We want our own miniature plug-in relay for people who build and maintain control panels: two changeover contacts, 24 V DC coil. They fit it in a rail socket and swap a dead one whole, by hand, so the case has to stand a 60 N pull. We'd make about 2,000,000 a year. We have a moulding shop, presses, heading and spring machines, coil winders, plating, a toolroom with milling, turning and grinding, and assembly lines. Heat treaters, die casters, sinterers, rubber moulders and electronics and cable suppliers are close by.

The socket is fixed. It takes eight flat blades, 2.6 x 0.5 mm and 6.4 long, in two columns 13.2 apart. From the front the rows are normally closed, normally open, common and coil, spaced 4.1, 6.3 and 6.35, with the first row 3.8 behind the front of the case. There's room for 27.5 x 21.5 mm, and the socket's clip closes over a case standing 40 mm above the seat.

Each contact switches 5 A at 250 V AC behind a 6 A fuse. The coil may stay on for weeks in 55 °C air. It must pull in at 19.2 V when hot, live with 26.4 V, and let go before the voltage falls to 2.4 V, because some outputs leak. Those outputs only give 50 mA at 24 V, and panel builders wire the coil either way round. Insulation has to pass 2,000 V AC between coil and contacts and between the poles, and 1,000 V across an open contact. Keep it IP40. A technician must see two separate things from the front of the panel: that the coil has voltage, and that the contacts have really moved. For the second, at least 1.5 mm of colour should appear, and none when the relay is off.

---

**What the socket leaves me**

The blades, the rows and the 40 mm of height are given. I take a base of 27 x 21 mm and a clear cover with 1 mm walls. Inside that go a magnet, two mains circuits and two indicators, with 2,000 V between the 24 V side and the contacts. The contact rows are at the front and the coil row towards the rear, so contacts go in front and the magnet behind them.

An upright coil would put its armature at the top, and a long pusher would have to reach down to the contacts. I lay the coil down instead. An L-shaped yoke stands behind it and runs forward over it, and the armature hangs from the yoke's front edge, above and just behind the contact rows. The hinge is 18.1 mm above the fixed contacts and 10.1 mm above the pole. A stroke of 3.5 degrees therefore moves the pole end 0.6 mm and the contacts 1.1 mm.

That 1.1 mm divides into 0.25 while the blade relaxes off the closed contact, 0.55 of open gap, and 0.3 of overtravel that bends the blade the other way. The overtravel gives force and wipe.

**Getting 5 A across the hinge**

My first thought is to root each moving blade in the base, upright between its two fixed contacts, with no loose wire. But the contacts stand only 4 mm above the deck, against the 10.7 mm of free blade I get by hanging it from the armature. Pushed at the contact, the same strip would be (10.7/4)³, about 19 times, as stiff, and 0.3 mm of travel there would need some 5 N per pole.

So the blades hang. Each is phosphor bronze, 2.4 x 0.25 mm, with a stiffness of 3EI/L³ = 0.84 N/mm. That gives 0.21 N on the closed contact at rest and 0.25 N on the other when pulled in. A glass-filled PBT carrier is moulded round both blades and staked to the armature. It holds the poles apart and screens them from the iron.

A flexible lead then joins each blade to its common terminal. The only way down is between coil and cover, where 1.45 mm is free. Silicone wire of 0.5 mm², about 1.9 mm across, would be pinched. AWG22 in thin-walled FEP is 1.15 mm across and passes with 0.3 to spare; I expect it to bear about 6.6 A. That is above the fuse's rating, but a 6 A fuse can pass more for an hour, so the lead's heat in such an overload has to be tested. A fork in the carrier squeezes its insulation by 0.2 mm, so the solder joint isn't flexed.

The common terminal's solder tab leans 65 degrees forward. Upright, the same tab would come within about 1 mm of the coil; leaning, it stays 2.6 mm away.

**Sizing the magnet**

The return spring pulls 1.6 N at 4.9 mm above the hinge, 7.8 Nmm. The two closed contacts push back with 2 x 0.21 x 18.1 = 7.6 Nmm, so they are the armature's back stop. Pulled in, the magnet must hold the spring's 8.8 Nmm and the blades' 9.1, together 18 Nmm.

The coil has 5,700 turns of 0.085 mm wire, 206 m in all and about 630 ohm. At 24 V it takes 38 mA and 0.91 W, and gives 217 ampere-turns. I make its section oval, 15.6 wide and 17.0 high. A round coil as high as this one is over its tape would leave 0.76 mm beside it, and the leads wouldn't pass.

The core is 4 mm thick with a 7 mm pole head, and yoke and armature are 1.2 mm sheet. All three are low-carbon steel, annealed after forming; without the anneal I estimate pull-in some 3 V higher. A bronze foil of 0.05 mm on the armature keeps iron off iron, so the relay lets go.

**Two signals at the top**

A lamp shows coil voltage and nothing more. For contact movement I need something driven by the carrier itself. A flag is pinned to the carrier, and its rod slides in grooves in the cover. The pins sit 5 to 6 mm above the rod and the tip 24 mm above it, so 0.66 mm at the pins becomes 2.9 mm at the tip. The tip rests 0.9 mm short of the window's edge, so 2.0 mm shows. It is seen through the closed clear roof, under a window in the dark cap.

An all-orange flag would show its edge and mast in the window from an angle when the relay is off. So the flag is dark, and only the flat top of its tip is printed orange. The bevel that leads it into the cover stays dark too, since it faces the clear front wall. The window starts just behind that bevel's place when the relay is on; 0.7 mm further forward, the bevel would leave only 1.4 mm of orange.

Along the window's front edge, a rib of the cap fills a slot in the roof down to its underside. Without it, the orange at rest would come into view about 45 degrees off straight. The tip rests 0.8 mm short of the rib's edge and 0.4 below it, which moves that to about 60 degrees, or 45 if 0.4 mm of play goes against it. The slot is 5.2 mm from live metal, and its depth of 1 mm makes that about 6 to the outside.

The lamp has to work either way round, so it is a two-way LED with 8.2 kohm in series, taking (24 − 2)/8,200 = 2.7 mA. A diode across the coil would tame the switch-off pulse, but wired backwards it would short the output. The coil discharges through the lamp instead.

**Building two million**

At this volume the plastics are injection moulded and the terminals, blades, yoke, armature and foil are stamped. Contacts and core are headed from wire. Moulding asks for draft, even walls, and snaps that slides or notches can reach. Stamping asks for one thickness per piece, so every terminal is 0.5 mm brass, as the socket wants. The flag's tip is pad-printed before assembly, which takes one small machine more. The lead wire, LED, resistor and ink are bought.

The terminals are driven into the base with only 0.01 mm of interference in thickness, because glass-filled PBT splits easily, and are staked underneath. A rib stands between the poles and a groove lies between the closed and open rows.

The order follows what must stay open:

1. Rivet the contacts and fit the eight terminals.
2. Press the coil tags into the bobbin straight, wind and tape the coil, then bend the tags forward. Add yoke, core and lamp holder, and stake the magnet into the base.
3. Drop in the lamp and solder its long leads to tags and coil terminals.
4. Hang the armature with carrier, blades and leads; hook on the spring; solder the leads to the common terminals.
5. Set the contact gap by bending the posts, and pull-in by bending the spring's anchor.
6. Fit flag, cover and cap, and test.

**Against the brief**

- Socket and room: met. The blades match the pattern, the case is 27.0 x 21.1 mm over its grip bars, and the top is 40.0 mm above the seat.
- Coil current: met, 38 + 2.7 = 41 mA at 24 V and 20 °C, and 42 + 2.7 = 45 of the 50 mA allowed if the coil's resistance is 10 % low.
- Pull-in at 19.2 V hot: to be tested. I estimate 17 V, but 18.8 V if the coil's resistance is 10 % high, which is a thin margin.
- Release above 2.4 V: to be tested; I estimate 4 V.
- Weeks on at 26.4 V in 55 °C air: to be tested. I expect the coil at about 105 °C.
- 5 A at 250 V AC: to be tested for heat and contact wear. The lead has 0.34 mm² of copper, but the bronze blade resists more per millimetre. The relay won't break a short circuit; the fuse must.
- Insulation: to be tested. The weak places are the common tab, with 2.6 mm of air and the tape to the coil, and the cover's catch windows, with about 3.2 mm from live metal to the outside.
- Contact signal: missed for a welded contact; the rest is to be measured. When on, 2.0 mm shows, about 1.6 with all play against it; that is so near 1.5 that it must be measured. When off, no orange shows up to about 60 degrees off straight, or 45 with all play against it. If a closed contact welds, the spring can still bend its blade by 8/(18.1 x 0.84) = 0.5 mm, so the carrier goes back 0.8 of its 1.1 mm and the flag vanishes over a live contact. A flag that follows the contact instead of the carrier has yet to be worked out, and the model doesn't have it. The data sheet warns that a hidden flag doesn't prove a contact open, and that the circuit must be tested dead before anyone works on it.
- Voltage signal: it works with either polarity; its brightness in a lit panel is to be tested.
- 60 N pull: to be tested. Each of two lugs takes 30 N on a root of about 4.6 mm², 6.5 MPa in shear; what I can't work out is how far the cover bows.
- IP40: to be tested.
- Yearly volume: to be tested on the line. The processes suit it, but the four soldered lead ends, the price of the long blades, have yet to prove their rate.

One more point stays open, and goes in the data sheet as well. At switch-off the coil drives 0.038 x 8,200 = 310 V across itself, so the output needs its own clamp. The buyer has yet to say whether those outputs have one; if not, the relay needs a two-way suppressor across the coil, which the model lacks.

design.py (build123d, millimetres) builds the pieces and their assembly, and ends with product, the parts list, where each made piece names the folder of its shop programs. Its other words: bodies: what moves as one, the first standing still; joins: how the copies of a body hold; joints: a tree, each at 0 in the pose drawn; flexible: thin and springy; stops: copies that meet at the end of a range; loops: pins that close a linkage; followers: pushed along until they touch; springs: their two ends; order: each copy with the way it comes from, and how far; show: about six seconds of the product at work; stands: false if it is held, hung or bolted down; mounted: what a wall, door or bench holds; set: formed after fitting; along: threaded on before the wire is fixed; flexes: a piece that bends as the hinge; in_place: wound, tied or threaded where it sits; yearly: how many are made in a year; spec: the ratings, loads, sizes and flows of such a product; turn: leaves its place by turning; tools: tool points with their payload; harnesses: wires and cables with their ends, holds and runs, cut to length. Part 1 of 2:

FILE: design.py
"""Miniature plug-in relay: two changeover contacts, 5 A 250 V, coil 24 V DC, with lamp and flag."""
from math import cos, pi, radians, sin, tan

from build123d import *


DRAFT = 0.5

# Pins: relay 14 blade, outer columns only
PIN_W, PIN_T, PIN_L = 2.6, 0.5, 6.4
POLE_Y = 13.2 / 2
NC_X = -9.7
NO_X = NC_X + 4.1
COMMON_X = NO_X + 6.3
COIL_X = COMMON_X + 6.35
EYE_W, EYE_L, EYE_Z = 1.0, 2.2, 2.0
SHANK_W, POST_W, COIL_POST_W = 3.0, 3.5, 4.4
POST_TOP, COIL_TOP = 17.7, 15.6
TAB_Y, TAB_W, WIRE_HOLE = 5.3, 1.9, 1.0  # the blades' tabs stand inboard, 4 mm or more from the iron
LEAN, LEAN_R, LEAN_Z, LEAN_L = 65, 0.5, 12.2, 3.8  # the common terminal's tab leans toward the contacts
SHOULDER_Z = (10.2, 10.9)  # its shoulder is sunk in the deck, away from the catch window
FLEX_D = 1.15

# Base
LENGTH, WIDTH, HEIGHT, CORNER = 27, 21, 46.4, 0.7
RIM_Z, DECK_Z = 7.4, 12.0
STAKE_Z = 7.6  # floor of the staking recesses
LUG_W, LUG_Z, LUG_H, LUG_OUT = 3.4, 9.7, 1.7, 0.55
RIM_NOTCH = 5.4
CORING_Z = DECK_Z - 1.8
CORING = [(-8.2, 5.8, 6.8), (-2.45, 3.3, 15.6), (3.9, 3.3, 15.6), (9.0, 4.2, 6.8)]  # x, length and width
PLAY, CLOSE = 0.1, 0.05  # a side; the flag's guides and bearings and the cap's seat are close
TIGHT, SNUG = 0.04, 0.01  # interference of tags and pegs, and of the terminals in the glass-filled base
BARRIER_BACK, BARRIER_T = -4.2, 1.2

# Cover and cap
WALL, ROOF_Z = 1.0, 43.6
CATCH_W, CATCH_H, CATCH_PLAY = 4.4, 1.9, 0.15
GRIP_L, GRIP_H, GRIP_Z = 14.8, 2.0, (22.2, 31.0)
GUIDE_X, GUIDE_Y, GUIDE_Z = -10.4, 8.6, (16.8, 19.7, 32.6)
CHANNEL_W, CHANNEL_Z = 6.6, 30.3
CAP_L, CAP_W, CAP_WALL = 26.6, 20.6, 1.2
STEP_X, STEP_Y, STEP_Z = -3.4, 0.7, 44.7
LAMP_WINDOW, LAMP_WINDOW_SIZE = (8.4, 6.5), (4.0, 3.7)
FLAG_WINDOW, FLAG_WINDOW_SIZE = (-7.0, 6.1), (3.0, 4.4)  # when the relay is on, the flag's dark bevel stays in front of it
BORDER_X, BORDER_Y = (-9.4, -8.6), (3.6, 8.1)  # the cap's rib in the cover's roof, which hides the flag's orange top at rest
CLIPS, CLIP_Y, CLIP_W, CLIP_T = [(-1, -1), (6, 1)], 4.0, 5.8, 1.0  # x and side; both hang behind the carrier's forks
BARB, BARB_W, BARB_Z, CLIP_Z = 0.3, 2.6, 40.7, 39.6  # the loops are strained 2 % as they go on

# Magnet
CORE_Z, CORE_D, HINGE_X, POLE_D, POLE_T = 24.0, 4.0, -4.0, 7.0, 0.6
STUB_D, RIVET_D, RIVET_H = 3.0, 4.4, 0.35
STUB_HOLE = STUB_D + PLAY
SHIM = 0.05  # residual gap: the armature lets go at 4 V or more
POLE_X = HINGE_X + SHIM
YOKE_T, YOKE_R, YOKE_X, YOKE_TOP = 1.2, 1.0, 10.8, 34.1
YOKE_W, ARM_W, HINGE_W = 18.0, 14.0, 12.4
EAR_X, YOKE_SIDE_Z = (-5.5, -0.4), (13.2, 14.2, 28.4, 30.0)
LEG_Y, LEG_W, LEG_Z, TANG_W = 6.5, 3.4, 10.2, 2.0
HOOK_X, HOOK_W, HOOK_NECK, HOOK_Z, HOOK_HOLE = 4.9, 4.0, 2.4, 37.6, 1.2  # spring anchor, bent at its neck to set pull-in
HOOK_TOP = HOOK_Z + HOOK_W / 2
SPOOL_D, WINDING_D, TAPE = 5.6, 15.6, 0.1
OVAL = 1.4  # spool and coil are higher than wide by this, to fill the room under the yoke and pass between the leads
WINDING_X = (-2.4, 9.5)
FLANGE_W, FLANGE_X, FLANGE_DROP, FLANGE_TOP, CROWN_T = 18.0, -3.25, 6.8, 7.5, 0.85
FLANGE_R = WINDING_D / 2 + TAPE
FLANGE_H = FLANGE_R + OVAL / 2
FOOT_X, FOOT_W, FOOT_TOP, TENON_W = (-3.6, WINDING_X[0]), 6.0, 17.5, 4.0  # the front flange's foot, staked in the deck
START_W, START_DEPTH = 0.6, 0.25  # groove for the winding's start
TURNS, WINDING_WIRE = 5700, 0.085
COIL_VOLTS, COIL_OHMS = 24, 630
COIL_AMPS = round(COIL_VOLTS / COIL_OHMS, 3)
ENAMEL_D, ANCHOR_X = 0.1, (7.0, 8.9)  # the wire over its enamel, and the turns that anchor its ends on the tags
SPRING_D, SPRING_WIRE, SPRING_COILS, SPRING_FREE = 2.9, 0.35, 11, 10.0  # 1.6 N, which balances the two NC contacts
SPRING_X, SPRING_Z = (-5.5, 6.7), HOOK_Z + 1.4  # each hook loops round the bar above its hole

# Armature, carrier and blades are sized upright, as when pulled in; at rest they lean by STROKE
STROKE = 3.5
PIVOT = (HINGE_X, 0, YOKE_TOP)
REST = Pos(PIVOT) * Rot(0, STROKE, 0) * Pos(PIVOT).inverse()
ARMATURE_T, ARMATURE_W, TONGUE_W = 1.2, 15.0, 7.8
STUD_Y, STUD_Z, STUD_D = 2.6, 29.3, 1.6
CARRIER_W, CARRIER_FRONT, CARRIER_BACK, CARRIER_WALL = 17.6, -9.2, HINGE_X - ARMATURE_T, 0.8
CARRIER_Z = (20.0, 22.0, 31.0, 37.2)  # skirt, cheeks, block, neck
SHELF_Z = 35.2  # the blades' tabs stand free above this
FORK_Y, FORK_SILL, FORK_TOP = (1.5, 7.6), 37.7, 39.2  # grips the lead, and screens its tab from the armature's tail
FORK_GAP, FORK_MOUTH, FORK_BACK, FORK_BOSS = FLEX_D - 0.2, 0.3, CARRIER_BACK + 0.5, 2.6  # its slot, lead-in, and the boss that lengthens the grip
CLAMP_Z = 26.5  # the blades are free below this
SHROUD_GAP, SHROUD_H, SHROUD_W, SHROUD_TOP = 0.2, 1.7, 13.2, 28.9  # wall round the armature's tongue
WINDOW_Y = TONGUE_W / 2 + SHROUD_GAP + CARRIER_WALL
CONTACT_Z, CONTACT_D, CONTACT_H, CONTACT_DOME, CONTACT_SHANK = 16.0, 2.4, 0.7, 0.25, 1.2
BLADE_T, BLADE_W, BLADE_X, BLADE_TOP = 0.25, 2.4, -7.35, 37.4
JOGGLE, JOGGLE_R, JOGGLE_Z, BLADE_FREE = 12, 1.0, 25.8, 1.9  # the free set presses 0.21 N on the NC contact
BLADE_EYE_Z, FLEX_RISE = BLADE_TOP - 0.9, radians(40)  # each lead rises straight from its tab's eye through the fork
FLEX_PLANE = Plane((BLADE_X, 0, BLADE_EYE_Z), x_dir=(0, 1, 0), z_dir=(cos(FLEX_RISE), 0, sin(FLEX_RISE)))
KEY_Z = (27.5, 30.0)  # the step to the tab keys the blade in the carrier
BLADE_TIP = (REST.inverse() * Pos(NC_X + (PIN_T + BLADE_T) / 2 + 2 * CONTACT_H, 0, CONTACT_Z)).position

# Flag: hinged in the carrier; its rod slides in the cover's grooves
FLAG_T, FLAG_X, FLAG_W, FLAG_TOP = 0.8, -12.0, 15.8, 42.2
FLAG_HIDDEN = 0.9  # at rest the tip lies so far behind the window's edge; it travels 2.9
FLAG_TIP = FLAG_WINDOW[0] - FLAG_WINDOW_SIZE[0] / 2 - FLAG_HIDDEN
FLAG_BEVEL, INK = 0.5, 0.03
MAST_Y, BAR_TOP, STUB_Y, STUB_TOP = 3.8, 21.0, -6.3, 24.8
ROD_X, ROD_Z, ROD_D, ROD_L = -11.8, 17.8, 1.1, 18.3
DRIVE_AT, DRIVE_D, DRIVE_L = (-8.1, 0, 23.2), 0.9, 0.7
DRIVE_BEVEL, RAMP = 0.3, (0.45, 0.2)  # lead-ins; the ramp's depth at its mouth and at the bearing
DRIVE = (REST * Pos(DRIVE_AT)).position

# Lamp across the coil: a resistor and a two-way LED in series, whose long leads run down to the coil terminals.
# The coil's switch-off current dies away through them, from about 310 V.
HOLDER_X, HOLDER_W, HOLDER_Z = (5.0, 11.3), 17.7, (31.2, 33.0, 35.1, 38.2)  # cheek, its rear part, deck and top
CHEEK_X = 8.6
PEG, PEG_X, PEG_Y, PEG_TOP = 1.0, (WINDING_X[1] + YOKE_X) / 2, 7.7, 36.0
LEAD_D, LEAD_Y, LEAD_END, LAP = 0.5, 8.4, 11.5, 2.4
LEAD_X = COIL_X - (PIN_T + LEAD_D) / 2
LED_D, LED_H, LED_PITCH, LED_Y, LED_TURN = 3.0, 5.2, 2.54, 7.9, radians(40)  # T-1
LED_LEGS = [(LEAD_X, LED_Y), (LEAD_X + LED_PITCH * cos(LED_TURN), LED_Y - LED_PITCH * sin(LED_TURN))]
LED_AT = [sum(v) / 2 for v in zip(*LED_LEGS)]
RESISTOR_D, RESISTOR_L = 1.8, 3.4  # 0204
RESISTOR_AT = (LED_LEGS[1][0], -3.7, HOLDER_Z[2] + RESISTOR_D / 2)
TAG_T, TAG_W, TAG_TIP, TAG_Z = 0.25, 0.6, 5.4, 18.1
TAG_X, TAG_R, TAG_STEM, TAG_SOCKET = YOKE_X - 0.6 - TAG_T / 2, 0.45, 1.1, (18.6, 21.0)  # stem and bend; the socket is shut toward the yoke
TAG_Y = LEAD_Y - (LEAD_D + TAG_W) / 2

# Wiring
CONTACT_AMPS = 5
FLEX_BARE, FLEX_HELD, FLEX_FREE = 1, 2, 34  # a pole's lead: bare at the tab, gripped in the fork, and free to the common terminal
FLEX_WAY = [(-2, 6, 40), (2, 7.6, 38.5), (3.2, 8.5, YOKE_TOP), (3.2, 8.7, CORE_Z), (2.4, 8.5, 19)]
# The winding's start comes down its groove, and its finish leaves at the tape's edge; both have slack for the bending of the tags
START_X, START_Y = WINDING_X[1] + START_DEPTH / 2, -(SPOOL_D + START_W) / 2
START_FREE, START_WAY = 12, [*[(START_X, START_Y, z) for z in (CORE_Z - 1, TAG_Z, 15.8)], (9.4, -5, 15.2)]
FINISH_FREE, FINISH_WAY = 5, [(WINDING_X[1] - ENAMEL_D, FLANGE_R, CORE_Z - 1), (8, 7.7, 20.5)]

SIDES = (-1, 1)
UP = (Align.CENTER, Align.CENTER, Align.MIN)


def flipped(corners):
    return [(-x, y, r) for x, y, r in reversed(corners)]


def both_sides(half):
    """A symmetric outline from its right half; corners are (x, y, radius)."""
    return [*half, *flipped(half)]


def rounded(corners):
    with BuildSketch() as sketch:
        Polygon(*[c[:2] for c in corners], align=None)
        for x, y, r in corners:
            if r:
                fillet(sketch.vertices().sort_by_distance((x, y, 0))[0], r)
    return sketch.sketch


def span(x, y, z, mode=Mode.ADD):
    """Adds or cuts a block between pairs of limits."""
    return add(Solid.make_box(*[abs(b - a) for a, b in (x, y, z)], Plane((min(x), min(y), min(z)))), mode=mode)


def make_base():
    plinth_l, plinth_w = LENGTH - 2 * (WALL + CLOSE), WIDTH - 2 * (WALL + PLAY)
    pins = [(x, s * POLE_Y) for x in (NC_X, NO_X, COMMON_X, COIL_X) for s in SIDES]
    legs = [(YOKE_X + YOKE_T / 2, s * LEG_Y) for s in SIDES]
    with BuildPart() as base:
        with BuildSketch(Plane.XY.offset(PIN_L)):
            RectangleRounded(LENGTH, WIDTH, CORNER)
            with GridLocations(0, plinth_w + 2, 1, 2):
                Rectangle(RIM_NOTCH, 2, mode=Mode.SUBTRACT)
        extrude(amount=RIM_Z - PIN_L)
        with BuildSketch(Plane.XY.offset(RIM_Z)):
            RectangleRounded(plinth_l, plinth_w, 0.4)
        extrude(amount=DECK_Z - RIM_Z, taper=DRAFT)
        with BuildSketch(Plane.YZ):  # snap lugs with their lead-in
            wall, tip = plinth_w / 2, plinth_w / 2 + LUG_OUT
            Polygon((wall - 0.2, RIM_Z), (wall, RIM_Z), (wall, LUG_Z), (tip, LUG_Z), (tip, LUG_Z + 0.4), (wall - 0.2, LUG_Z + LUG_H), align=None)
            mirror(about=Plane.YZ)
        extrude(amount=LUG_W / 2, both=True)
        with BuildSketch(Plane.XY.offset(DECK_Z)):  # barrier between the poles; its nose keeps the flag upright until the cover is on
            nose = FLAG_X + FLAG_T + CLOSE
            with Locations(((nose + BARRIER_BACK) / 2, 0)):
                RectangleRounded(BARRIER_BACK - nose, BARRIER_T, 0.4)
        extrude(amount=ROD_Z + 0.4 - DECK_Z, taper=DRAFT)
        for s in SIDES:  # creepage grooves between NC and NO, and seats for the yoke's legs
            span(((NC_X + NO_X) / 2 - 0.5, (NC_X + NO_X) / 2 + 0.5), (s * 4.4, s * WIDTH), (DECK_Z - 1.6, DECK_Z), Mode.SUBTRACT)
            span((YOKE_X, LENGTH), (s * (LEG_Y - LEG_W / 2 - 0.2), s * (LEG_Y + LEG_W / 2 + 0.2)), (LEG_Z, DECK_Z), Mode.SUBTRACT)
        with BuildSketch(Plane.XY.offset(CORING_Z)):  # coring
            for x, length, width in CORING:
                with Locations((x, 0)):
                    RectangleRounded(length, width, 0.6)
        extrude(amount=PIN_L - CORING_Z, taper=-1, mode=Mode.SUBTRACT)
        with BuildSketch(Plane.XY.offset(PIN_L)):  # staking recesses
            with Locations(*pins):
                Rectangle(PIN_T + 0.7, SHANK_W + 1)
            with Locations(*legs):
                Rectangle(YOKE_T + 0.2, TANG_W + 1.4)
        extrude(amount=STAKE_Z - PIN_L, mode=Mode.SUBTRACT)
        with BuildSketch():
            with Locations(*pins):
                Rectangle(PIN_T - SNUG, SHANK_W + CLOSE)
            with Locations(*legs):  # the yoke's tangs slip in, and staking holds them
                Rectangle(YOKE_T + CLOSE, TANG_W + PLAY)
            with Locations((sum(FOOT_X) / 2, 0)):  # mortise for the bobbin's foot
                Rectangle(FOOT_X[1] - FOOT_X[0] + PLAY, TENON_W + PLAY)
        extrude(amount=DECK_Z, mode=Mode.SUBTRACT)
        with Locations(*[(COMMON_X, s * POLE_Y, SHOULDER_Z[0]) for s in SIDES]):  # seats for the common terminals' shoulders
            Box(PIN_T - SNUG, POST_W + PLAY, DECK_Z - SHOULDER_Z[0], align=UP, mode=Mode.SUBTRACT)
        with Locations(*[(LEAD_X, s * LEAD_Y, LEAD_END - PLAY) for s in SIDES]):  # these hold the lamp's leads against the coil terminals
            Cylinder(LEAD_D / 2 + PLAY, 1, align=UP, mode=Mode.SUBTRACT)
    return base.part


def make_cover():
    ceiling, ledge, ledge_top = ROOF_Z - WALL, CAP_W / 2 - CAP_WALL - CLOSE, HEIGHT - CAP_WALL - PLAY
    ledge_end = CAP_L / 2 - CAP_WALL - 2 * PLAY
    with BuildPart() as cover:
        with BuildSketch(Plane.XY.offset(RIM_Z)):
            RectangleRounded(LENGTH, WIDTH, CORNER)
        extrude(amount=ROOF_Z - RIM_Z, taper=DRAFT)
        with BuildSketch(Plane.XY.offset(RIM_Z)):
            Rectangle(LENGTH - 2 * WALL, WIDTH - 2 * WALL)
        extrude(amount=ceiling - RIM_Z, taper=DRAFT, mode=Mode.SUBTRACT)
        fillet(cover.edges().filter_by_position(Axis.Z, ceiling - PLAY, ceiling + PLAY), 0.3)
        with BuildSketch(Plane.XY.offset(RIM_Z)):  # channel that clears the core's rivet
            with Locations((LENGTH / 2 - WALL - 0.35, 0)):
                Rectangle(1, CHANNEL_W)
        extrude(amount=CHANNEL_Z - RIM_Z, taper=DRAFT, mode=Mode.SUBTRACT)
        # Stepped corner ribs; the groove before the lowest step guides the flag's rod
        groove = ROD_X + ROD_D / 2 + CLOSE
        steps = [(groove, GUIDE_X), (WALL - 0.1 - LENGTH / 2, GUIDE_X - 0.2), (GUIDE_X - 0.2, GUIDE_X + 0.6)]
        for n, (z, (front, back)) in enumerate(zip(GUIDE_Z, steps)):
            y = GUIDE_Y - 0.05 * n - (z - GUIDE_Z[0]) * tan(radians(DRAFT))
            with BuildSketch(Plane.XY.offset(z)):
                with Locations(*[((front + back) / 2, s * (y + 0.5)) for s in SIDES]):
                    Rectangle(back - front, 1)
            extrude(amount=ceiling - z, taper=-DRAFT)
        with Locations(*[Pos((groove + GUIDE_X) / 2, s * (GUIDE_Y + 0.55), GUIDE_Z[0]) * Rot(90, 0, 0) for s in SIDES]):  # lead-in for the rod
            Cylinder((GUIDE_X - groove) / 2 - 0.05, 1)
        for s in SIDES:
            for z in GRIP_Z:
                y = WIDTH / 2 - (z - RIM_Z) * tan(radians(DRAFT))
                span((-GRIP_L / 2, GRIP_L / 2), (s * (y - 0.2), s * (y + 0.2)), (z - GRIP_H / 2, z + GRIP_H / 2))
        span((-CATCH_W / 2, CATCH_W / 2), (-WIDTH, WIDTH), (LUG_Z - CATCH_PLAY, LUG_Z + CATCH_H), Mode.SUBTRACT)
        for s, start in zip(SIDES, (-ledge_end, STEP_X + 2)):  # ledges inside the cap
            span((start, ledge_end), (s * (ledge - WALL), s * ledge), (ROOF_Z, ledge_top))
        span((BORDER_X[0] - PLAY, BORDER_X[1] + PLAY), (BORDER_Y[0] - PLAY, BORDER_Y[1] + PLAY), (ceiling, ROOF_Z), Mode.SUBTRACT)  # slot for the cap's rib
        for x, s in CLIPS:  # slots with a tooth, for the cap's clips
            span((x - CLIP_W / 2 - PLAY, x + CLIP_W / 2 + PLAY), (s * (CLIP_Y - CLIP_T - BARB - PLAY), s * (CLIP_Y + PLAY)), (ceiling, ROOF_Z), Mode.SUBTRACT)
            with BuildSketch(Plane.YZ.offset(x)):
                tooth = [(-BARB, BARB_Z), (WALL, BARB_Z), (WALL, ROOF_Z), (PLAY, ROOF_Z), (-BARB, ceiling)]
                Polygon(*[(s * (CLIP_Y + y), z) for y, z in tooth[::s]], align=None)
            extrude(amount=BARB_W / 2, both=True)
        with Locations((*LAMP_WINDOW, ROOF_Z)):  # light guide
            Box(*[size - 2 * PLAY for size in LAMP_WINDOW_SIZE], 2, align=UP)
            Box(*[size + 0.8 for size in LAMP_WINDOW_SIZE], WALL, align=UP)
        with Locations((*LED_AT, HOLDER_Z[-1] + LED_H - LED_D / 2)):  # room for the LED's dome
            Sphere(LED_D / 2 + 0.4, mode=Mode.SUBTRACT)
    return cover.part


def make_cap():
    inside = HEIGHT - CAP_WALL
    with BuildPart() as cap:
        with BuildSketch(Plane.XY.offset(ROOF_Z)):
            RectangleRounded(CAP_L, CAP_W, CORNER)
        extrude(amount=HEIGHT - ROOF_Z, taper=DRAFT)
        with BuildSketch(Plane.XY.offset(HEIGHT)):  # sunken corner
            with Locations((STEP_X, STEP_Y)):
                Rectangle(20, 20, align=(Align.MAX, Align.MIN))
        extrude(amount=STEP_Z - HEIGHT, taper=15, mode=Mode.SUBTRACT)
        fillet(cap.faces().sort_by(Axis.Z)[-1].edges(), 0.25)
        with BuildSketch(Plane.XY.offset(ROOF_Z)):  # hollow
            RectangleRounded(CAP_L - 2 * CAP_WALL, CAP_W - 2 * CAP_WALL, 0.3)
            with Locations((STEP_X + 1, STEP_Y - 1)):
                Rectangle(20, 20, align=(Align.MAX, Align.MIN), mode=Mode.SUBTRACT)
        extrude(amount=inside - ROOF_Z, mode=Mode.SUBTRACT)
        for x, s in CLIPS:  # loops that snap over the cover's teeth
            with BuildSketch(Plane.XZ.offset(-s * (CLIP_Y - CLIP_T / 2))):
                with Locations((x, inside)):
                    Rectangle(CLIP_W, inside - CLIP_Z, align=(Align.CENTER, Align.MAX))
                with Locations((x, ROOF_Z)):
                    RectangleRounded(BARB_W + 0.6, ROOF_Z - BARB_Z + CLOSE, 0.3, align=(Align.CENTER, Align.MAX), mode=Mode.SUBTRACT)
            extrude(amount=CLIP_T / 2, both=True)
        with BuildSketch(Plane.XY.offset(STEP_Z - 0.4)):  # bevel round the flag's window
            with Locations(FLAG_WINDOW):
                Rectangle(*FLAG_WINDOW_SIZE)
        with BuildSketch(Plane.XY.offset(STEP_Z)):
            with Locations(FLAG_WINDOW):
                Rectangle(*[size + 2.2 for size in FLAG_WINDOW_SIZE])
        loft(mode=Mode.SUBTRACT)
        with BuildSketch(Plane.XY.offset(ROOF_Z)):
            for at, size in (LAMP_WINDOW, LAMP_WINDOW_SIZE), (FLAG_WINDOW, FLAG_WINDOW_SIZE):
                with Locations(at):
                    Rectangle(*size)
        extrude(amount=HEIGHT - ROOF_Z, mode=Mode.SUBTRACT)
        span(BORDER_X, BORDER_Y, (ROOF_Z - WALL, ROOF_Z))  # rib along the flag's window, down to the roof's underside
    return cap.part


TERMINAL_HOLES = {"contact": [(0, CONTACT_Z, CONTACT_SHANK + PLAY)], "common": [], "coil": []}
LEAN_AXIS = Axis((-LEAN_R - PIN_T / 2, 0, LEAN_Z), (0, -1, 0))
TAB_PLANE = Plane(Pos(LEAN_AXIS.position) * Rot(0, -LEAN, 0) * Pos(LEAN_R + PIN_T / 2, 0, 0) * Plane.YZ.location)
TAB_TIP, TAB_EYE = (TAB_W / 2, LEAN_L, 0.8), (0, LEAN_L - TAB_W / 2, WIRE_HOLE)


def terminal_half(kind, staked):
    """Pin, shank and post; the common terminal up to its bend. Staking spreads the shank's lower corners under the base."""
    pin, shank, post = PIN_W / 2, SHANK_W / 2, POST_W / 2
    foot = [(pin, 0, 1.2), (pin, PIN_L + 0.1, 0), (shank, PIN_L + 0.3, 0)]
    if staked:
        foot[1:] = [(pin, STAKE_Z - 0.55, 0), (shank + 0.3, STAKE_Z - 0.25, 0), (shank + 0.3, STAKE_Z, 0), (shank, STAKE_Z, 0)]
    if kind == "common":
        seat, top = SHOULDER_Z
        return [*foot, (shank, seat, 0), (post, seat, 0), (post, top, 0.3), (TAB_W / 2, top, 0.3), (TAB_W / 2, LEAN_Z, 0)]
    post, top = (post, POST_TOP) if kind == "contact" else (COIL_POST_W / 2, COIL_TOP)
    return [*foot, (shank, DECK_Z, 0), (post, DECK_Z, 0), (post, top, 0.8)]


def pierced(corners, holes):
    """A blank with round holes (x, y, diameter)."""
    with BuildSketch() as sketch:
        add(rounded(corners))
        for x, y, d in holes:
            with Locations((x, y)):
                Circle(d / 2, mode=Mode.SUBTRACT)
    return sketch.sketch


def make_terminal(kind, staked=True):
    with BuildPart() as terminal:
        with BuildSketch(Plane.YZ):
            add(pierced(both_sides(terminal_half(kind, staked)), TERMINAL_HOLES[kind]))
            with Locations((0, EYE_Z)):
                SlotOverall(EYE_L, EYE_W, rotation=90, mode=Mode.SUBTRACT)
        extrude(amount=PIN_T / 2, both=True)
    return terminal.part


def make_contact_terminal(staked=True):
    return make_terminal("contact", staked)


def make_common_terminal(staked=True):
    with BuildPart() as terminal:
        add(make_terminal("common", staked))
        revolve(terminal.faces().sort_by(Axis.Z)[-1], LEAN_AXIS, LEAN)
        with BuildSketch(TAB_PLANE):
            add(pierced(both_sides([(TAB_W / 2, 0, 0), TAB_TIP]), [TAB_EYE]))
        extrude(amount=PIN_T / 2, both=True)
    return terminal.part


def make_coil_terminal(staked=True):
    return make_terminal("coil", staked)


def contact_head():
    """A domed head standing on z = 0."""
    rim = (CONTACT_D / 2, CONTACT_H - CONTACT_DOME)
    with BuildPart() as head:
        with BuildSketch(Plane.XZ):
            with BuildLine():
                Polyline((0, CONTACT_H), (0, 0), (CONTACT_D / 2, 0), rim)
                TangentArc((0, CONTACT_H), rim, tangent=(1, 0))
            make_face()
        revolve()
    return head.part


def make_fixed_contact():
    with BuildPart() as contact:
        add(contact_head())
        with Locations((0, 0, -PIN_T)):
            Cylinder(CONTACT_SHANK / 2, PIN_T, align=UP)
        with Locations((0, 0, -PIN_T - 0.3)):  # riveted tail
            Cylinder(0.75 * CONTACT_SHANK, 0.3, align=UP)
    return contact.part


def make_moving_contact():
    with BuildPart() as contact:
        with Locations((0, 0, BLADE_T / 2)):
            add(contact_head())
        mirror(about=Plane.XY)  # the second face is formed in riveting
        Cylinder(CONTACT_SHANK / 2, BLADE_T)
    return contact.part


def yoke_leg_half(staked):
    """The upright leg as (y, z), from the middle of its lower edge to the bend."""
    inner, outer, tang = LEG_Y - LEG_W / 2, LEG_Y + LEG_W / 2, TANG_W / 2
    end = [(-tang, STAKE_Z - 0.9, 0.4), (tang, STAKE_Z - 0.9, 0.4)]
    if staked:
        end = [(-tang, STAKE_Z, 0), (-tang - 0.4, STAKE_Z, 0), (-tang - 0.2, STAKE_Z - 0.7, 0), (tang + 0.2, STAKE_Z - 0.7, 0), (tang + 0.4, STAKE_Z, 0), (tang, STAKE_Z, 0)]
    foot, wide, waist, narrow = YOKE_SIDE_Z
    return [(inner, foot, 0.8), (inner, LEG_Z, 0), (LEG_Y - tang, LEG_Z, 0), *[(LEG_Y + y, z, r) for y, z, r in end], (LEG_Y + tang, LEG_Z, 0), (outer, LEG_Z, 0),
            (outer, foot, 0.8), (YOKE_W / 2, wide, 0.8), (YOKE_W / 2, waist, 0.8), (ARM_W / 2, narrow, 0.8)]


# The arm as (y, x), from the bend to the hinge recess between the ears
YOKE_ARM_HALF = [(ARM_W / 2, EAR_X[1], 0.5), (YOKE_W / 2, EAR_X[1], 0.5), (YOKE_W / 2, EAR_X[0], 0.5), (HINGE_W / 2, EAR_X[0], 0.3), (HINGE_W / 2, HINGE_X, 0)]
YOKE_BEND = (YOKE_X - YOKE_R, YOKE_TOP - YOKE_T - YOKE_R)
HOOK_BEND = (HOOK_X + YOKE_T + YOKE_R, YOKE_TOP + YOKE_R)
YOKE_K = 0.38
YOKE_ALLOWANCE = pi / 2 * (YOKE_R + YOKE_K * YOKE_T)
HOOK_FLAT = YOKE_ALLOWANCE + HOOK_TOP - HOOK_BEND[1]
HOOK_HALF = [(w / 2, HOOK_BEND[0] - reach, 0) for w, reach in ((HOOK_W, HOOK_FLAT), (HOOK_W, YOKE_ALLOWANCE), (HOOK_NECK, YOKE_ALLOWANCE), (HOOK_NECK, 0))]


def make_yoke(staked=True):
    with BuildPart() as yoke:
        with BuildSketch(Plane.YZ.offset(YOKE_X)):
            add(rounded(both_sides([*yoke_leg_half(staked), (ARM_W / 2, YOKE_BEND[1], 0)])))
            with Locations((0, CORE_Z)):
                Circle(STUB_HOLE / 2, mode=Mode.SUBTRACT)
        extrude(amount=YOKE_T)
        with BuildSketch(Plane((0, 0, YOKE_TOP), x_dir=(0, 1, 0), z_dir=(0, 0, -1))):
            add(rounded(both_sides([(ARM_W / 2, YOKE_BEND[0], 0), *YOKE_ARM_HALF])))
            add(rounded(both_sides(HOOK_HALF)), mode=Mode.SUBTRACT)  # the spring's anchor is lanced from here
        extrude(amount=YOKE_T, dir=(0, 0, -1))
        for centre, width, quarter in (YOKE_BEND, ARM_W, Align.MIN), (HOOK_BEND, HOOK_NECK, Align.MAX):
            with BuildSketch(Plane.XZ):
                with Locations(centre):
                    Circle(YOKE_R + YOKE_T)
                    Circle(YOKE_R, mode=Mode.SUBTRACT)
                    Rectangle(5, 5, align=quarter, mode=Mode.INTERSECT)
            extrude(amount=width / 2, both=True)
        with BuildSketch(Plane.YZ.offset(HOOK_X)):
            with Locations((0, HOOK_BEND[1])):
                Rectangle(HOOK_W, HOOK_TOP - HOOK_BEND[1], align=(Align.CENTER, Align.MIN))
            with Locations((0, HOOK_Z)):
                Circle(HOOK_HOLE / 2, mode=Mode.SUBTRACT)
        extrude(amount=YOKE_T)
    return yoke.part


def core_profile(riveted=True):
    """(radius, length from the pole face): pole head, shank, stub and its rivet head."""
    shoulder = YOKE_X - POLE_X
    through = shoulder + YOKE_T
    end = [(STUB_D / 2, through), (RIVET_D / 2, through), (RIVET_D / 2, through + RIVET_H), (0, through + RIVET_H)]
    if not riveted:
        end = [(r, through + RIVET_H * (RIVET_D / STUB_D) ** 2) for r in (STUB_D / 2, 0)]
    return [(0, 0), (POLE_D / 2, 0), (POLE_D / 2, POLE_T), (CORE_D / 2, POLE_T), (CORE_D / 2, shoulder), (STUB_D / 2, shoulder), *end]


def make_core(riveted=True):
    with BuildPart() as core:
        with BuildSketch(Plane.XZ):
            Polygon(*core_profile(riveted), align=None)
        revolve()
    return core.part


def oval(width, mode=Mode.ADD):
    """Adds or cuts the section of the spool, or of a layer on it."""
    return SlotOverall(width + OVAL, width, rotation=90, mode=mode)


def make_bobbin(staked=True):
    """Built about the core's axis."""
    front, rear, reach = FLANGE_X, WINDING_X[1], 16
    slope, lean = (height * tan(radians(DRAFT)) + 0.02 for height in (reach, FLANGE_H))
    deck, under, (mouth, floor) = DECK_Z - CORE_Z, CORING_Z - CORE_Z, (z - CORE_Z for z in TAG_SOCKET)
    with BuildPart() as bobbin:
        with BuildSketch(Plane.YZ.offset(front)):  # its flat top keys the front flange under the yoke
            add(rounded(both_sides([(FLANGE_R - lean, -FLANGE_H, 3), (FLANGE_R, 0, 0), (FLANGE_R - lean, FLANGE_H, 3)])))
        extrude(amount=WINDING_X[0] - front)
        with BuildSketch(Plane.YZ.offset(rear)):
            add(rounded(both_sides([(FLANGE_W / 2 - lean, -FLANGE_DROP, 0.5), (FLANGE_W / 2, 0, 0), (FLANGE_W / 2 - lean, FLANGE_TOP, 0)])))
        extrude(amount=YOKE_X - rear)
        with BuildSketch(Plane.YZ.offset(rear)):  # the rear flange's crown is thin, to clear the yoke's bend
            oval(2 * FLANGE_R)
        extrude(amount=CROWN_T)
        span(FOOT_X, (-FOOT_W / 2, FOOT_W / 2), (deck, FOOT_TOP - CORE_Z))  # foot, tenon and its heat-staked head
        span(FOOT_X, (-TENON_W / 2, TENON_W / 2), (under - (0 if staked else 0.9), deck))
        with BuildSketch(Plane.XZ):  # draft on the flanges' inner faces
            Polygon((WINDING_X[0], 0), (rear, 0), (rear + slope, reach), (WINDING_X[0] - slope, reach), align=None)
            mirror(about=Plane.XZ)
        extrude(amount=FLANGE_W, both=True, mode=Mode.SUBTRACT)
        with BuildSketch(Plane.YZ.offset(front)):
            oval(SPOOL_D)
        extrude(amount=YOKE_X - front)
        if staked:
            span((FOOT_X[0] - 0.35, FOOT_X[1] + 0.35), (-TENON_W / 2 - 0.3, TENON_W / 2 + 0.3), (under - 0.5, under))
        with Locations(*[(PEG_X, s * PEG_Y, FLANGE_TOP) for s in SIDES]):  # pegs for the lamp holder
            Cylinder(PEG / 2, PEG_TOP - CORE_Z - FLANGE_TOP, align=UP)
        with BuildSketch(Plane.YZ.offset(front)):  # pips under the pole head, which yield if the bobbin is long
            with PolarLocations((CORE_D + POLE_D) / 4, 3, start_angle=90):
                Circle(0.3)
        extrude(amount=POLE_X + POLE_T - front)
        with BuildSketch(Plane.YZ.offset(front)):
            Circle((CORE_D + CLOSE) / 2)
        extrude(amount=YOKE_X - front, mode=Mode.SUBTRACT)
        span((rear, rear + START_DEPTH), (-SPOOL_D / 2 - START_W, -SPOOL_D / 2), (-reach, 0), Mode.SUBTRACT)
        for s in SIDES:  # blind sockets for the tags, and the rebates in which these lie during winding
            y = s * TAG_Y
            span((TAG_X - TAG_T / 2, TAG_X + TAG_T / 2), (y - (TAG_STEM - TIGHT) / 2, y + (TAG_STEM - TIGHT) / 2), (mouth, floor), Mode.SUBTRACT)
            span((rear, TAG_X + TAG_T / 2), (y - s * (TAG_STEM / 2 + CLOSE), s * reach), (-reach, mouth), Mode.SUBTRACT)
    return bobbin.part


def layers(outer, inner):
    """What is wound between the flanges, from one width to another."""
    with BuildPart() as part:
        with BuildSketch():
            oval(outer)
            oval(inner, Mode.SUBTRACT)
        extrude(amount=WINDING_X[1] - WINDING_X[0])
    return part.part


def make_winding():
    return layers(WINDING_D, SPOOL_D)


def make_anchor_turns():
    """An end of the winding's own wire, close-wound on its tag; these turns keep the pull off the solder at the tag's tip."""
    with BuildPart() as turns:
        with BuildSketch():
            RectangleRounded(TAG_W + 2 * ENAMEL_D, TAG_T + 2 * ENAMEL_D, ENAMEL_D)
            Rectangle(TAG_W, TAG_T, mode=Mode.SUBTRACT)
        extrude(amount=ANCHOR_X[1] - ANCHOR_X[0])
    return turns.part


def make_coil_wrap():
    return layers(WINDING_D + 2 * TAPE, WINDING_D)


TAG_END = TAG_Z - (TAG_X - TAG_TIP) + (2 - pi / 2) * TAG_R
TAG_HALF = [(TAG_W / 2, TAG_END, 0), (TAG_W / 2, TAG_SOCKET[0], 0), (TAG_STEM / 2, TAG_SOCKET[0], 0), (TAG_STEM / 2, TAG_SOCKET[1], 0.3)]


def make_coil_tag(bent=True):
    """It points straight down behind the flange's face while the coil is wound and taped, and is bent forward afterwards."""
    with BuildPart() as tag:
        with BuildSketch(Plane.XZ):
            with BuildLine():
                if bent:
                    FilletPolyline((TAG_X, TAG_SOCKET[1]), (TAG_X, TAG_Z), (TAG_TIP, TAG_Z), radius=TAG_R)
                else:
                    Line((TAG_X, TAG_SOCKET[1]), (TAG_X, TAG_END))
            trace(line_width=TAG_T)
        extrude(amount=TAG_STEM / 2, both=True)
        with BuildSketch(Plane.YZ):
            add(rounded(both_sides(TAG_HALF)))
        extrude(amount=YOKE_X, mode=Mode.INTERSECT)
    return tag.part


def make_return_spring():
    with BuildPart() as spring:
        with BuildSketch():
            Circle(SPRING_D / 2)
            Circle(SPRING_D / 2 - SPRING_WIRE, mode=Mode.SUBTRACT)
        extrude(amount=SPRING_X[1] - SPRING_X[0])
    return spring.part


# The side notches take the yoke's ears; the tail takes the spring
NOTCH_Y, NOTCH_Z = HINGE_W / 2 - 0.15, (YOKE_TOP - YOKE_T - 0.3, YOKE_TOP + 0.02)
TONGUE_END = (TONGUE_W / 2, CORE_Z - TONGUE_W / 2, TONGUE_W / 2 - PLAY)
ARMATURE_HALF = [TONGUE_END, (TONGUE_W / 2, CLAMP_Z + 0.9, 1.2), (ARMATURE_W / 2, CLAMP_Z + 3.7, 1), (ARMATURE_W / 2, NOTCH_Z[0], 0.4), (NOTCH_Y, NOTCH_Z[0], 0), (NOTCH_Y, NOTCH_Z[1], 0),
                 (ARMATURE_W / 2, NOTCH_Z[1], 0.4), (ARMATURE_W / 2, YOKE_TOP + 1.5, 0.6), (2, YOKE_TOP + 1.5, 0.6), (2, HOOK_Z + 2, 1)]
STUD_HOLES = [(s * STUD_Y, STUD_Z, STUD_D + 2 * PLAY) for s in SIDES]
ARMATURE_HOLES = [*STUD_HOLES, (0, HOOK_Z, ARMATURE_T)]
SHIM_HALF = [TONGUE_END, (TONGUE_W / 2, STUD_Z + 1.6, 0.8)]


def make_armature():
    with BuildPart() as armature:
        with BuildSketch(Plane.YZ.offset(CARRIER_BACK)):
            add(pierced(both_sides(ARMATURE_HALF), ARMATURE_HOLES))
        extrude(amount=ARMATURE_T)
    return armature.part


def make_residual_shim():  # non-magnetic foil on the armature, under the heads of the carrier's studs
    with BuildPart() as shim:
        with BuildSketch(Plane.YZ.offset(HINGE_X)):
            add(pierced(both_sides(SHIM_HALF), STUD_HOLES))
        extrude(amount=SHIM)
    return shim.part


JOGGLE_END = JOGGLE_Z - (BLADE_TIP.X - BLADE_X) / tan(radians(JOGGLE))
BLADE_END = BLADE_TIP.Z - 1.5
BLADE_LINE = [(BLADE_X, BLADE_TOP), (BLADE_X, JOGGLE_Z), (BLADE_TIP.X, JOGGLE_END), (BLADE_TIP.X, BLADE_END)]


def blade_outline(side):
    """Its two edges as (y, z) from tip to tab, the -y edge first, and its holes."""
    edges = [[(side * (POLE_Y + e * BLADE_W / 2), z, r) for z, r in ((BLADE_END, 0.8), (step, 0.2))] +
             [(side * (TAB_Y + e * TAB_W / 2), z, r) for z, r in ((step, 0.2), (BLADE_TOP, 0.8))] for e, step in zip(SIDES, KEY_Z)]
    return *edges[::side], [(side * POLE_Y, BLADE_TIP.Z, CONTACT_SHANK + PLAY), (side * TAB_Y, BLADE_EYE_Z, WIRE_HOLE)]


def make_blade(side):
    low, high, holes = blade_outline(side)
    with BuildPart() as blade:
        with BuildSketch(Plane.XZ):
            with BuildLine():
                FilletPolyline(*BLADE_LINE, radius=JOGGLE_R + BLADE_T / 2)
            trace(line_width=BLADE_T)
        extrude(amount=WIDTH / 2, both=True)
        with BuildSketch(Plane.YZ):
            add(pierced([*high, *reversed(low)], holes))
        extrude(amount=CARRIER_FRONT, mode=Mode.INTERSECT)
    return blade.part


def make_right_blade():
    return make_blade(-1)


def make_left_blade():
    return make_blade(1)


def make_carrier(staked=True):
    skirt, cheek, block, neck = CARRIER_Z
    back, web, face = CARRIER_BACK, CARRIER_BACK - 1, BLADE_X + BLADE_T / 2
    inner, grip = CARRIER_W / 2 - CARRIER_WALL, ARMATURE_T + SHIM
    head_d, head_h = 1.5 * STUD_D, 0.5
    drive_x, _, drive_z = DRIVE_AT
    with BuildPart() as carrier:
        with BuildSketch(Plane.XZ):
            Polygon((back, skirt), (back, neck), (web, neck), (web, neck - 0.8), (face, SHELF_Z), (face, block),
                    (CARRIER_FRONT, block), (CARRIER_FRONT, cheek), (web, cheek), (web, skirt), align=None)
        extrude(amount=CARRIER_W / 2, both=True)
        with BuildSketch(Plane.YZ.offset(web)):  # room for the blades to bend, room behind their tabs, and coring
            with Locations((0, (skirt + CLAMP_Z) / 2)):
                Rectangle(2 * inner, CLAMP_Z - skirt)
            with Locations((0, (SHELF_Z + neck) / 2)):
                Rectangle(2 * FORK_Y[1], neck - SHELF_Z)
            with Locations((0, CLAMP_Z)):
                Rectangle(2 * (TAB_Y - TAB_W / 2 - CARRIER_WALL), 2 * (neck - skirt))
        extrude(amount=CARRIER_FRONT - web, mode=Mode.SUBTRACT)
        span((web, back), (-FORK_Y[0], FORK_Y[0]), (YOKE_TOP + 2, neck), Mode.SUBTRACT)  # clears the spring's hook
        for s in SIDES:  # windows behind the blades, pockets over the yoke's ears, and forks
            span((web, back), (s * WINDOW_Y, s * inner), (skirt, CLAMP_Z), Mode.SUBTRACT)
            span((back - 0.8, back), (s * (NOTCH_Y - 0.2), s * CARRIER_W), (NOTCH_Z[0] - 0.5, YOKE_TOP + 0.5), Mode.SUBTRACT)
            span((web, back), [s * y for y in FORK_Y], (neck, FORK_TOP))
            span((back, FORK_BACK), (s * TAB_Y - FORK_BOSS / 2, s * TAB_Y + FORK_BOSS / 2), (BLADE_EYE_Z, FORK_TOP))
        with BuildSketch(FLEX_PLANE):  # slanted slots that bed the leads and grip their insulation
            with Locations(*[(s * TAB_Y, -FLEX_D / 2) for s in SIDES]):
                SlotOverall(5, FORK_GAP, rotation=90, align=(Align.MIN, Align.CENTER))
        extrude(amount=5, mode=Mode.SUBTRACT)
        with BuildSketch(Plane.YZ.offset(web)):  # their lead-ins, and level sills, so that the leads bend over no sharp edge
            with Locations(*[(s * TAB_Y, FORK_TOP) for s in SIDES]):
                RegularPolygon(FORK_GAP / 2 + FORK_MOUTH, 4)
                SlotOverall(2 * (FORK_TOP - FORK_SILL), FORK_GAP, rotation=90)
        extrude(amount=FORK_BACK - web, mode=Mode.SUBTRACT)
        for reach, start, end, mode in (SHROUD_GAP + CARRIER_WALL, web, back + SHROUD_H, Mode.ADD), (SHROUD_GAP, back, back + SHROUD_H, Mode.SUBTRACT):
            with BuildSketch(Plane.YZ.offset(start)):  # the shroud keeps the blades 4 mm from the armature
                offset(rounded(both_sides([*ARMATURE_HALF[:3], (ARMATURE_W / 2, block, 0)])), reach)
                Rectangle(SHROUD_W, 2 * SHROUD_TOP, mode=Mode.INTERSECT)
            extrude(amount=end - start, mode=mode)
        with Locations(Pos(DRIVE_AT) * Rot(90, 0, 0)):
            Cylinder(DRIVE_D / 2 + CLOSE, CARRIER_W, mode=Mode.SUBTRACT)
        with BuildSketch(Plane.XY.offset(drive_z)):  # ramps that lead the flag's pins to their bearings
            add(rounded([(drive_x, 0, 0), (drive_x, inner + RAMP[1], 0), (drive_x - DRIVE_D / 2, inner + RAMP[1], 0), (CARRIER_FRONT, inner + RAMP[0], 0), (CARRIER_FRONT, 0, 0)]))
            mirror(about=Plane.XZ)
        extrude(amount=DRIVE_D / 2 + PLAY, both=True, mode=Mode.SUBTRACT)
        with Locations(*[Pos(back, s * STUD_Y, STUD_Z) * Rot(0, 90, 0) for s in SIDES]):  # heat-staked studs
            Cylinder(STUD_D / 2, grip + (0 if staked else head_h * (head_d / STUD_D) ** 2), align=UP)
            if staked:
                with Locations((0, 0, grip)):
                    Cylinder(head_d / 2, head_h, align=UP)
        for s in SIDES:
            add(make_blade(s), mode=Mode.SUBTRACT)
    return carrier.part


def make_flag():
    back, side = FLAG_X + FLAG_T, FLAG_W / 2
    pin_end = side + DRIVE_L
    with BuildPart() as flag:
        with BuildSketch(Plane.YZ.offset(FLAG_X)):
            add(rounded([(-side, ROD_Z, 0), (side, ROD_Z, 0), (side, FLAG_TOP, 0), (MAST_Y, FLAG_TOP, 0), (MAST_Y, BAR_TOP, 1),
                         (STUB_Y, BAR_TOP, 1), (STUB_Y, STUB_TOP, 0.4), (-side, STUB_TOP, 0)]))
        extrude(amount=FLAG_T)
        span((back, FLAG_TIP), (MAST_Y, side), (FLAG_TOP - FLAG_T, FLAG_TOP))  # the tip that shows
        chamfer(flag.edges().group_by(Axis.Z)[-1].sort_by(Axis.X)[0], FLAG_BEVEL)  # lead-in for the cover's rim
        with BuildSketch(Plane.XZ.offset(side), Plane.XZ.offset(FLAG_T - side)):  # arms
            Polygon((back, ROD_Z + 0.4), (DRIVE.X + 0.6, BAR_TOP - 0.6), (DRIVE.X + 0.6, DRIVE.Z + 0.7), (back, DRIVE.Z + 1.2), align=None)
        extrude(amount=-FLAG_T)
        with Locations(Pos(ROD_X, 0, ROD_Z) * Rot(90, 0, 0)):
            Cylinder(ROD_D / 2, ROD_L)
        with Locations(*[Pos(DRIVE.X, s * side, DRIVE.Z) * Rot(-90 * s, 0, 0) for s in SIDES]):  # pins that clip into the carrier
            Cylinder(DRIVE_D / 2, DRIVE_L, align=UP)
        with BuildSketch(Plane.XY.offset(DRIVE.Z)):  # their bevels
            Polygon((DRIVE.X, pin_end), (DRIVE.X + DRIVE_D, pin_end - 2 * DRIVE_BEVEL), (DRIVE.X + DRIVE_D, pin_end), align=None)
            mirror(about=Plane.XZ)
        extrude(amount=DRIVE_D, both=True, mode=Mode.SUBTRACT)
    return flag.part


def make_flag_colour():
    """Orange print on the flat top of the flag's tip; the rest of the flag is dark."""
    with BuildPart() as colour:
        span((FLAG_X + FLAG_BEVEL, FLAG_TIP), (MAST_Y, FLAG_W / 2), (FLAG_TOP, FLAG_TOP + INK))
    return colour.part


def make_lamp_holder():
    """Lies on the yoke, pressed on the bobbin's pegs. Its cheeks lie between the yoke and the lamp's leads."""
    low, step, deck, top = HOLDER_Z
    side, slot, (x, y, z) = HOLDER_W / 2, LEAD_D / 2 + PLAY, RESISTOR_AT
    with BuildPart() as holder:
        span(HOLDER_X, (-side, side), (YOKE_TOP, deck))
        for s, front, inside in zip(SIDES, (8.1, 6.2), (6.5, 5.2)):  # cheeks astride the yoke; the larger block carries the LED
            span(HOLDER_X, (s * (ARM_W / 2 + CLOSE), s * side), (step, YOKE_TOP))
            span((HOLDER_X[0], CHEEK_X), (s * (ARM_W / 2 + CLOSE), s * side), (low, step))
            span((front, HOLDER_X[1]), (s * inside, s * side), (deck, top))
            span((PEG_X - PEG / 2 - PLAY, PEG_X + PEG / 2 + PLAY), (0, s * (PEG_Y + PEG / 2 + CLOSE)), (low, YOKE_TOP), Mode.SUBTRACT)
            span((LEAD_X - slot, LEAD_X + slot), (s * (LED_Y - LEAD_D / 2), s * side), (low, top), Mode.SUBTRACT)
            span((x + s * (RESISTOR_D / 2 + CLOSE), x + s * (RESISTOR_D / 2 + 0.7)), (y - 1.2, y + 1), (deck, z + 0.2))  # cradle for the resistor
        span((x - slot, x + slot), (0, LED_LEGS[1][1] + slot), (z + LEAD_D - slot, top), Mode.SUBTRACT)  # slot for the LED's short lead
        span((HOLDER_X[0], HOOK_BEND[0] + 0.2), (-HOOK_W / 2 - 0.2, HOOK_W / 2 + 0.2), (low, top), Mode.SUBTRACT)
        with Locations(*[(PEG_X, s * PEG_Y, low) for s in SIDES]):  # sockets for the bobbin's pegs
            Cylinder((PEG - TIGHT) / 2, PEG_TOP + 0.4 - low, align=UP, mode=Mode.SUBTRACT)
    return holder.part


def wire(*points):
    """A component's lead, formed through these corners."""
    with BuildPart() as lead:
        with BuildLine() as path:
            FilletPolyline(*points, radius=LEAD_D) if len(points) > 2 else Line(*points)
        with BuildSketch(Plane(points[0], z_dir=path.line % 0)):
            Circle(LEAD_D / 2)
        sweep()
    return lead.part


def make_resistor():
    x, y, z = RESISTOR_AT
    corner = y - RESISTOR_L / 2 - 0.7
    with BuildPart() as resistor:
        with Locations(Pos(RESISTOR_AT) * Rot(90, 0, 0)):
            Cylinder(RESISTOR_D / 2, RESISTOR_L)
        fillet(resistor.edges().filter_by(GeomType.CIRCLE), 0.4)
        add(wire((x, LAP, z), (x, corner, z), (LEAD_X, corner, z), (LEAD_X, -LEAD_Y, z), (LEAD_X, -LEAD_Y, LEAD_END)))
    return resistor.part


def make_led():
    seat, (x, _, z) = HOLDER_Z[-1], RESISTOR_AT
    with BuildPart() as led:
        with Locations((*LED_AT, seat)):
            Cylinder(LED_D / 2, LED_H, align=UP)
            fillet(led.edges().sort_by(Axis.Z)[-1], 1.4)
            Cylinder(1.9, 1, align=UP)
        add(wire((*LED_LEGS[0], seat), (*LED_LEGS[0], seat - 1), (LEAD_X, LEAD_Y, seat - 2), (LEAD_X, LEAD_Y, LEAD_END)))
        add(wire((*LED_LEGS[1], seat), (*LED_LEGS[1], z + LEAD_D), (x, 0, z + LEAD_D)))
    return led.part


def at_rest(x, y, z):
    return list((REST * Pos(x, y, z)).position)

if __name__ == "__main__":
    along_x = Rot(0, 90, 0)
    contact_terminal, common_terminal, coil_terminal = make_contact_terminal(), make_common_terminal(), make_coil_terminal()
    fixed_contact, moving_contact, coil_tag, anchor_turns = make_fixed_contact(), make_moving_contact(), make_coil_tag(), make_anchor_turns()
    assembly = Compound(children=[
        Location() * make_base(),  # Base-1
        *[Pos(x, s * POLE_Y) * contact_terminal for x in (NC_X, NO_X) for s in SIDES],  # Contact terminal
        *[Pos(x + way * PIN_T / 2, s * POLE_Y, CONTACT_Z) * Rot(0, 90 * way, 0) * fixed_contact for x, way in ((NC_X, 1), (NO_X, -1)) for s in SIDES],  # Fixed contact
        *[Pos(COMMON_X, s * POLE_Y) * common_terminal for s in SIDES],  # Common terminal
        *[Pos(COIL_X, s * POLE_Y) * coil_terminal for s in SIDES],  # Coil terminal
        Location() * make_yoke(),  # Yoke-1
        Pos(POLE_X, 0, CORE_Z) * along_x * make_core(),  # Core-1
        Pos(0, 0, CORE_Z) * make_bobbin(),  # Bobbin-1
        Pos(0, 0, CORE_Z) * Plane.YZ.offset(WINDING_X[0]).location * make_winding(),  # Winding-1
        Pos(0, 0, CORE_Z) * Plane.YZ.offset(WINDING_X[0]).location * make_coil_wrap(),  # Coil wrap-1
        *[Pos(0, s * TAG_Y) * coil_tag for s in SIDES],  # Coil tag
        *[Pos(0, s * TAG_Y, TAG_Z) * Plane.YZ.offset(ANCHOR_X[0]).location * anchor_turns for s in SIDES],  # Anchor turns
        Location() * make_lamp_holder(),  # Lamp holder-1
        Location() * make_resistor(),  # Resistor-1
        Location() * make_led(),  # LED-1
        REST * make_armature(),  # Armature-1
        REST * make_residual_shim(),  # Residual shim-1
        REST * make_carrier(),  # Carrier-1
        REST * make_right_blade(),  # Right blade-1
        REST * make_left_blade(),  # Left blade-1
        *[REST * Pos(BLADE_TIP.X, s * POLE_Y, BLADE_TIP.Z) * along_x * moving_contact for s in SIDES],  # Moving contact
        Pos(SPRING_X[0], 0, SPRING_Z) * along_x * make_return_spring(),  # Return spring-1
        Location() * make_flag(),  # Flag-1
        Location() * make_flag_colour(),  # Flag colour-1
        Location() * make_cover(),  # Cover-1
        Location() * make_cap(),  # Cap-1
    ])

POLES = list(zip((1, 2), SIDES))
BLADES = ["Right blade-1", "Left blade-1"]
COMMON_EYE = Vector(COMMON_X, 0, 0) + TAB_PLANE.from_local_coords(TAB_EYE[:2])


def pole_lead(n, side, net):
    """Fine-stranded lead from a blade to its common terminal. It arches round the hinge and passes between coil and cover.
    Its tinned ends are soldered in the eyes (lead-free, no-clean flux) and cropped to 0.5."""
    line = Plane(REST * FLEX_PLANE.location)
    eye, grip = (list(line.from_local_coords((side * TAB_Y, 0, far - BLADE_T / 2))) for far in (0, FLEX_BARE + FLEX_HELD))
    return {"name": f"Pole lead {n}", "after": "Residual shim-1",
            "ends": {"blade": {"on": BLADES[n - 1], "by": "solder", "at": eye, "out": list(line.z_dir)},
                     "common": {"on": f"Common terminal-{n}", "by": "solder", "at": [COMMON_EYE.X, side * POLE_Y, COMMON_EYE.Z], "out": [1, 0.4 * side, 1],
                                "after": "Return spring-1"}},
            "holds": {"fork": {"by": "Carrier-1", "at": grip, "along": list(line.z_dir)}},
            "runs": [["blade", FLEX_HELD, "fork", FLEX_FREE, *[[x, side * y, z] for x, y, z in FLEX_WAY], "common"]],
            "wires": [[net, "blade.1", "common.1", "AWG22 FEP flex 600 V cream white", CONTACT_AMPS]]}


def coil_end(n, side, net, name, free, way, out):
    """The winding's own wire on its way to the anchor turns; the last of these are dip-soldered to the tag's tip."""
    return {"name": name, "after": "Anchor turns-2",
            "ends": {"coil": {"on": "Winding-1", "by": "lead", "at": way[0], "out": [0, 0, -1]},
                     "tag": {"on": f"Coil tag-{n}", "by": "solder", "at": [ANCHOR_X[1], side * (TAG_Y - TAG_W / 2), TAG_Z], "out": out}},
            "runs": [["coil", free, *way[1:], "tag"]],
            "cables": [{"kind": f"1x{pi * WINDING_WIRE ** 2 / 4:.4f} orange enamelled copper wire", "d": ENAMEL_D, "from": "coil", "to": "tag",
                        "cores": [[net, "1", "1", "orange", COIL_AMPS]]}]}


product = {
    "name": "Miniature plug-in relay, 2 changeover contacts, 24 V DC",
    "yearly": 2000000,
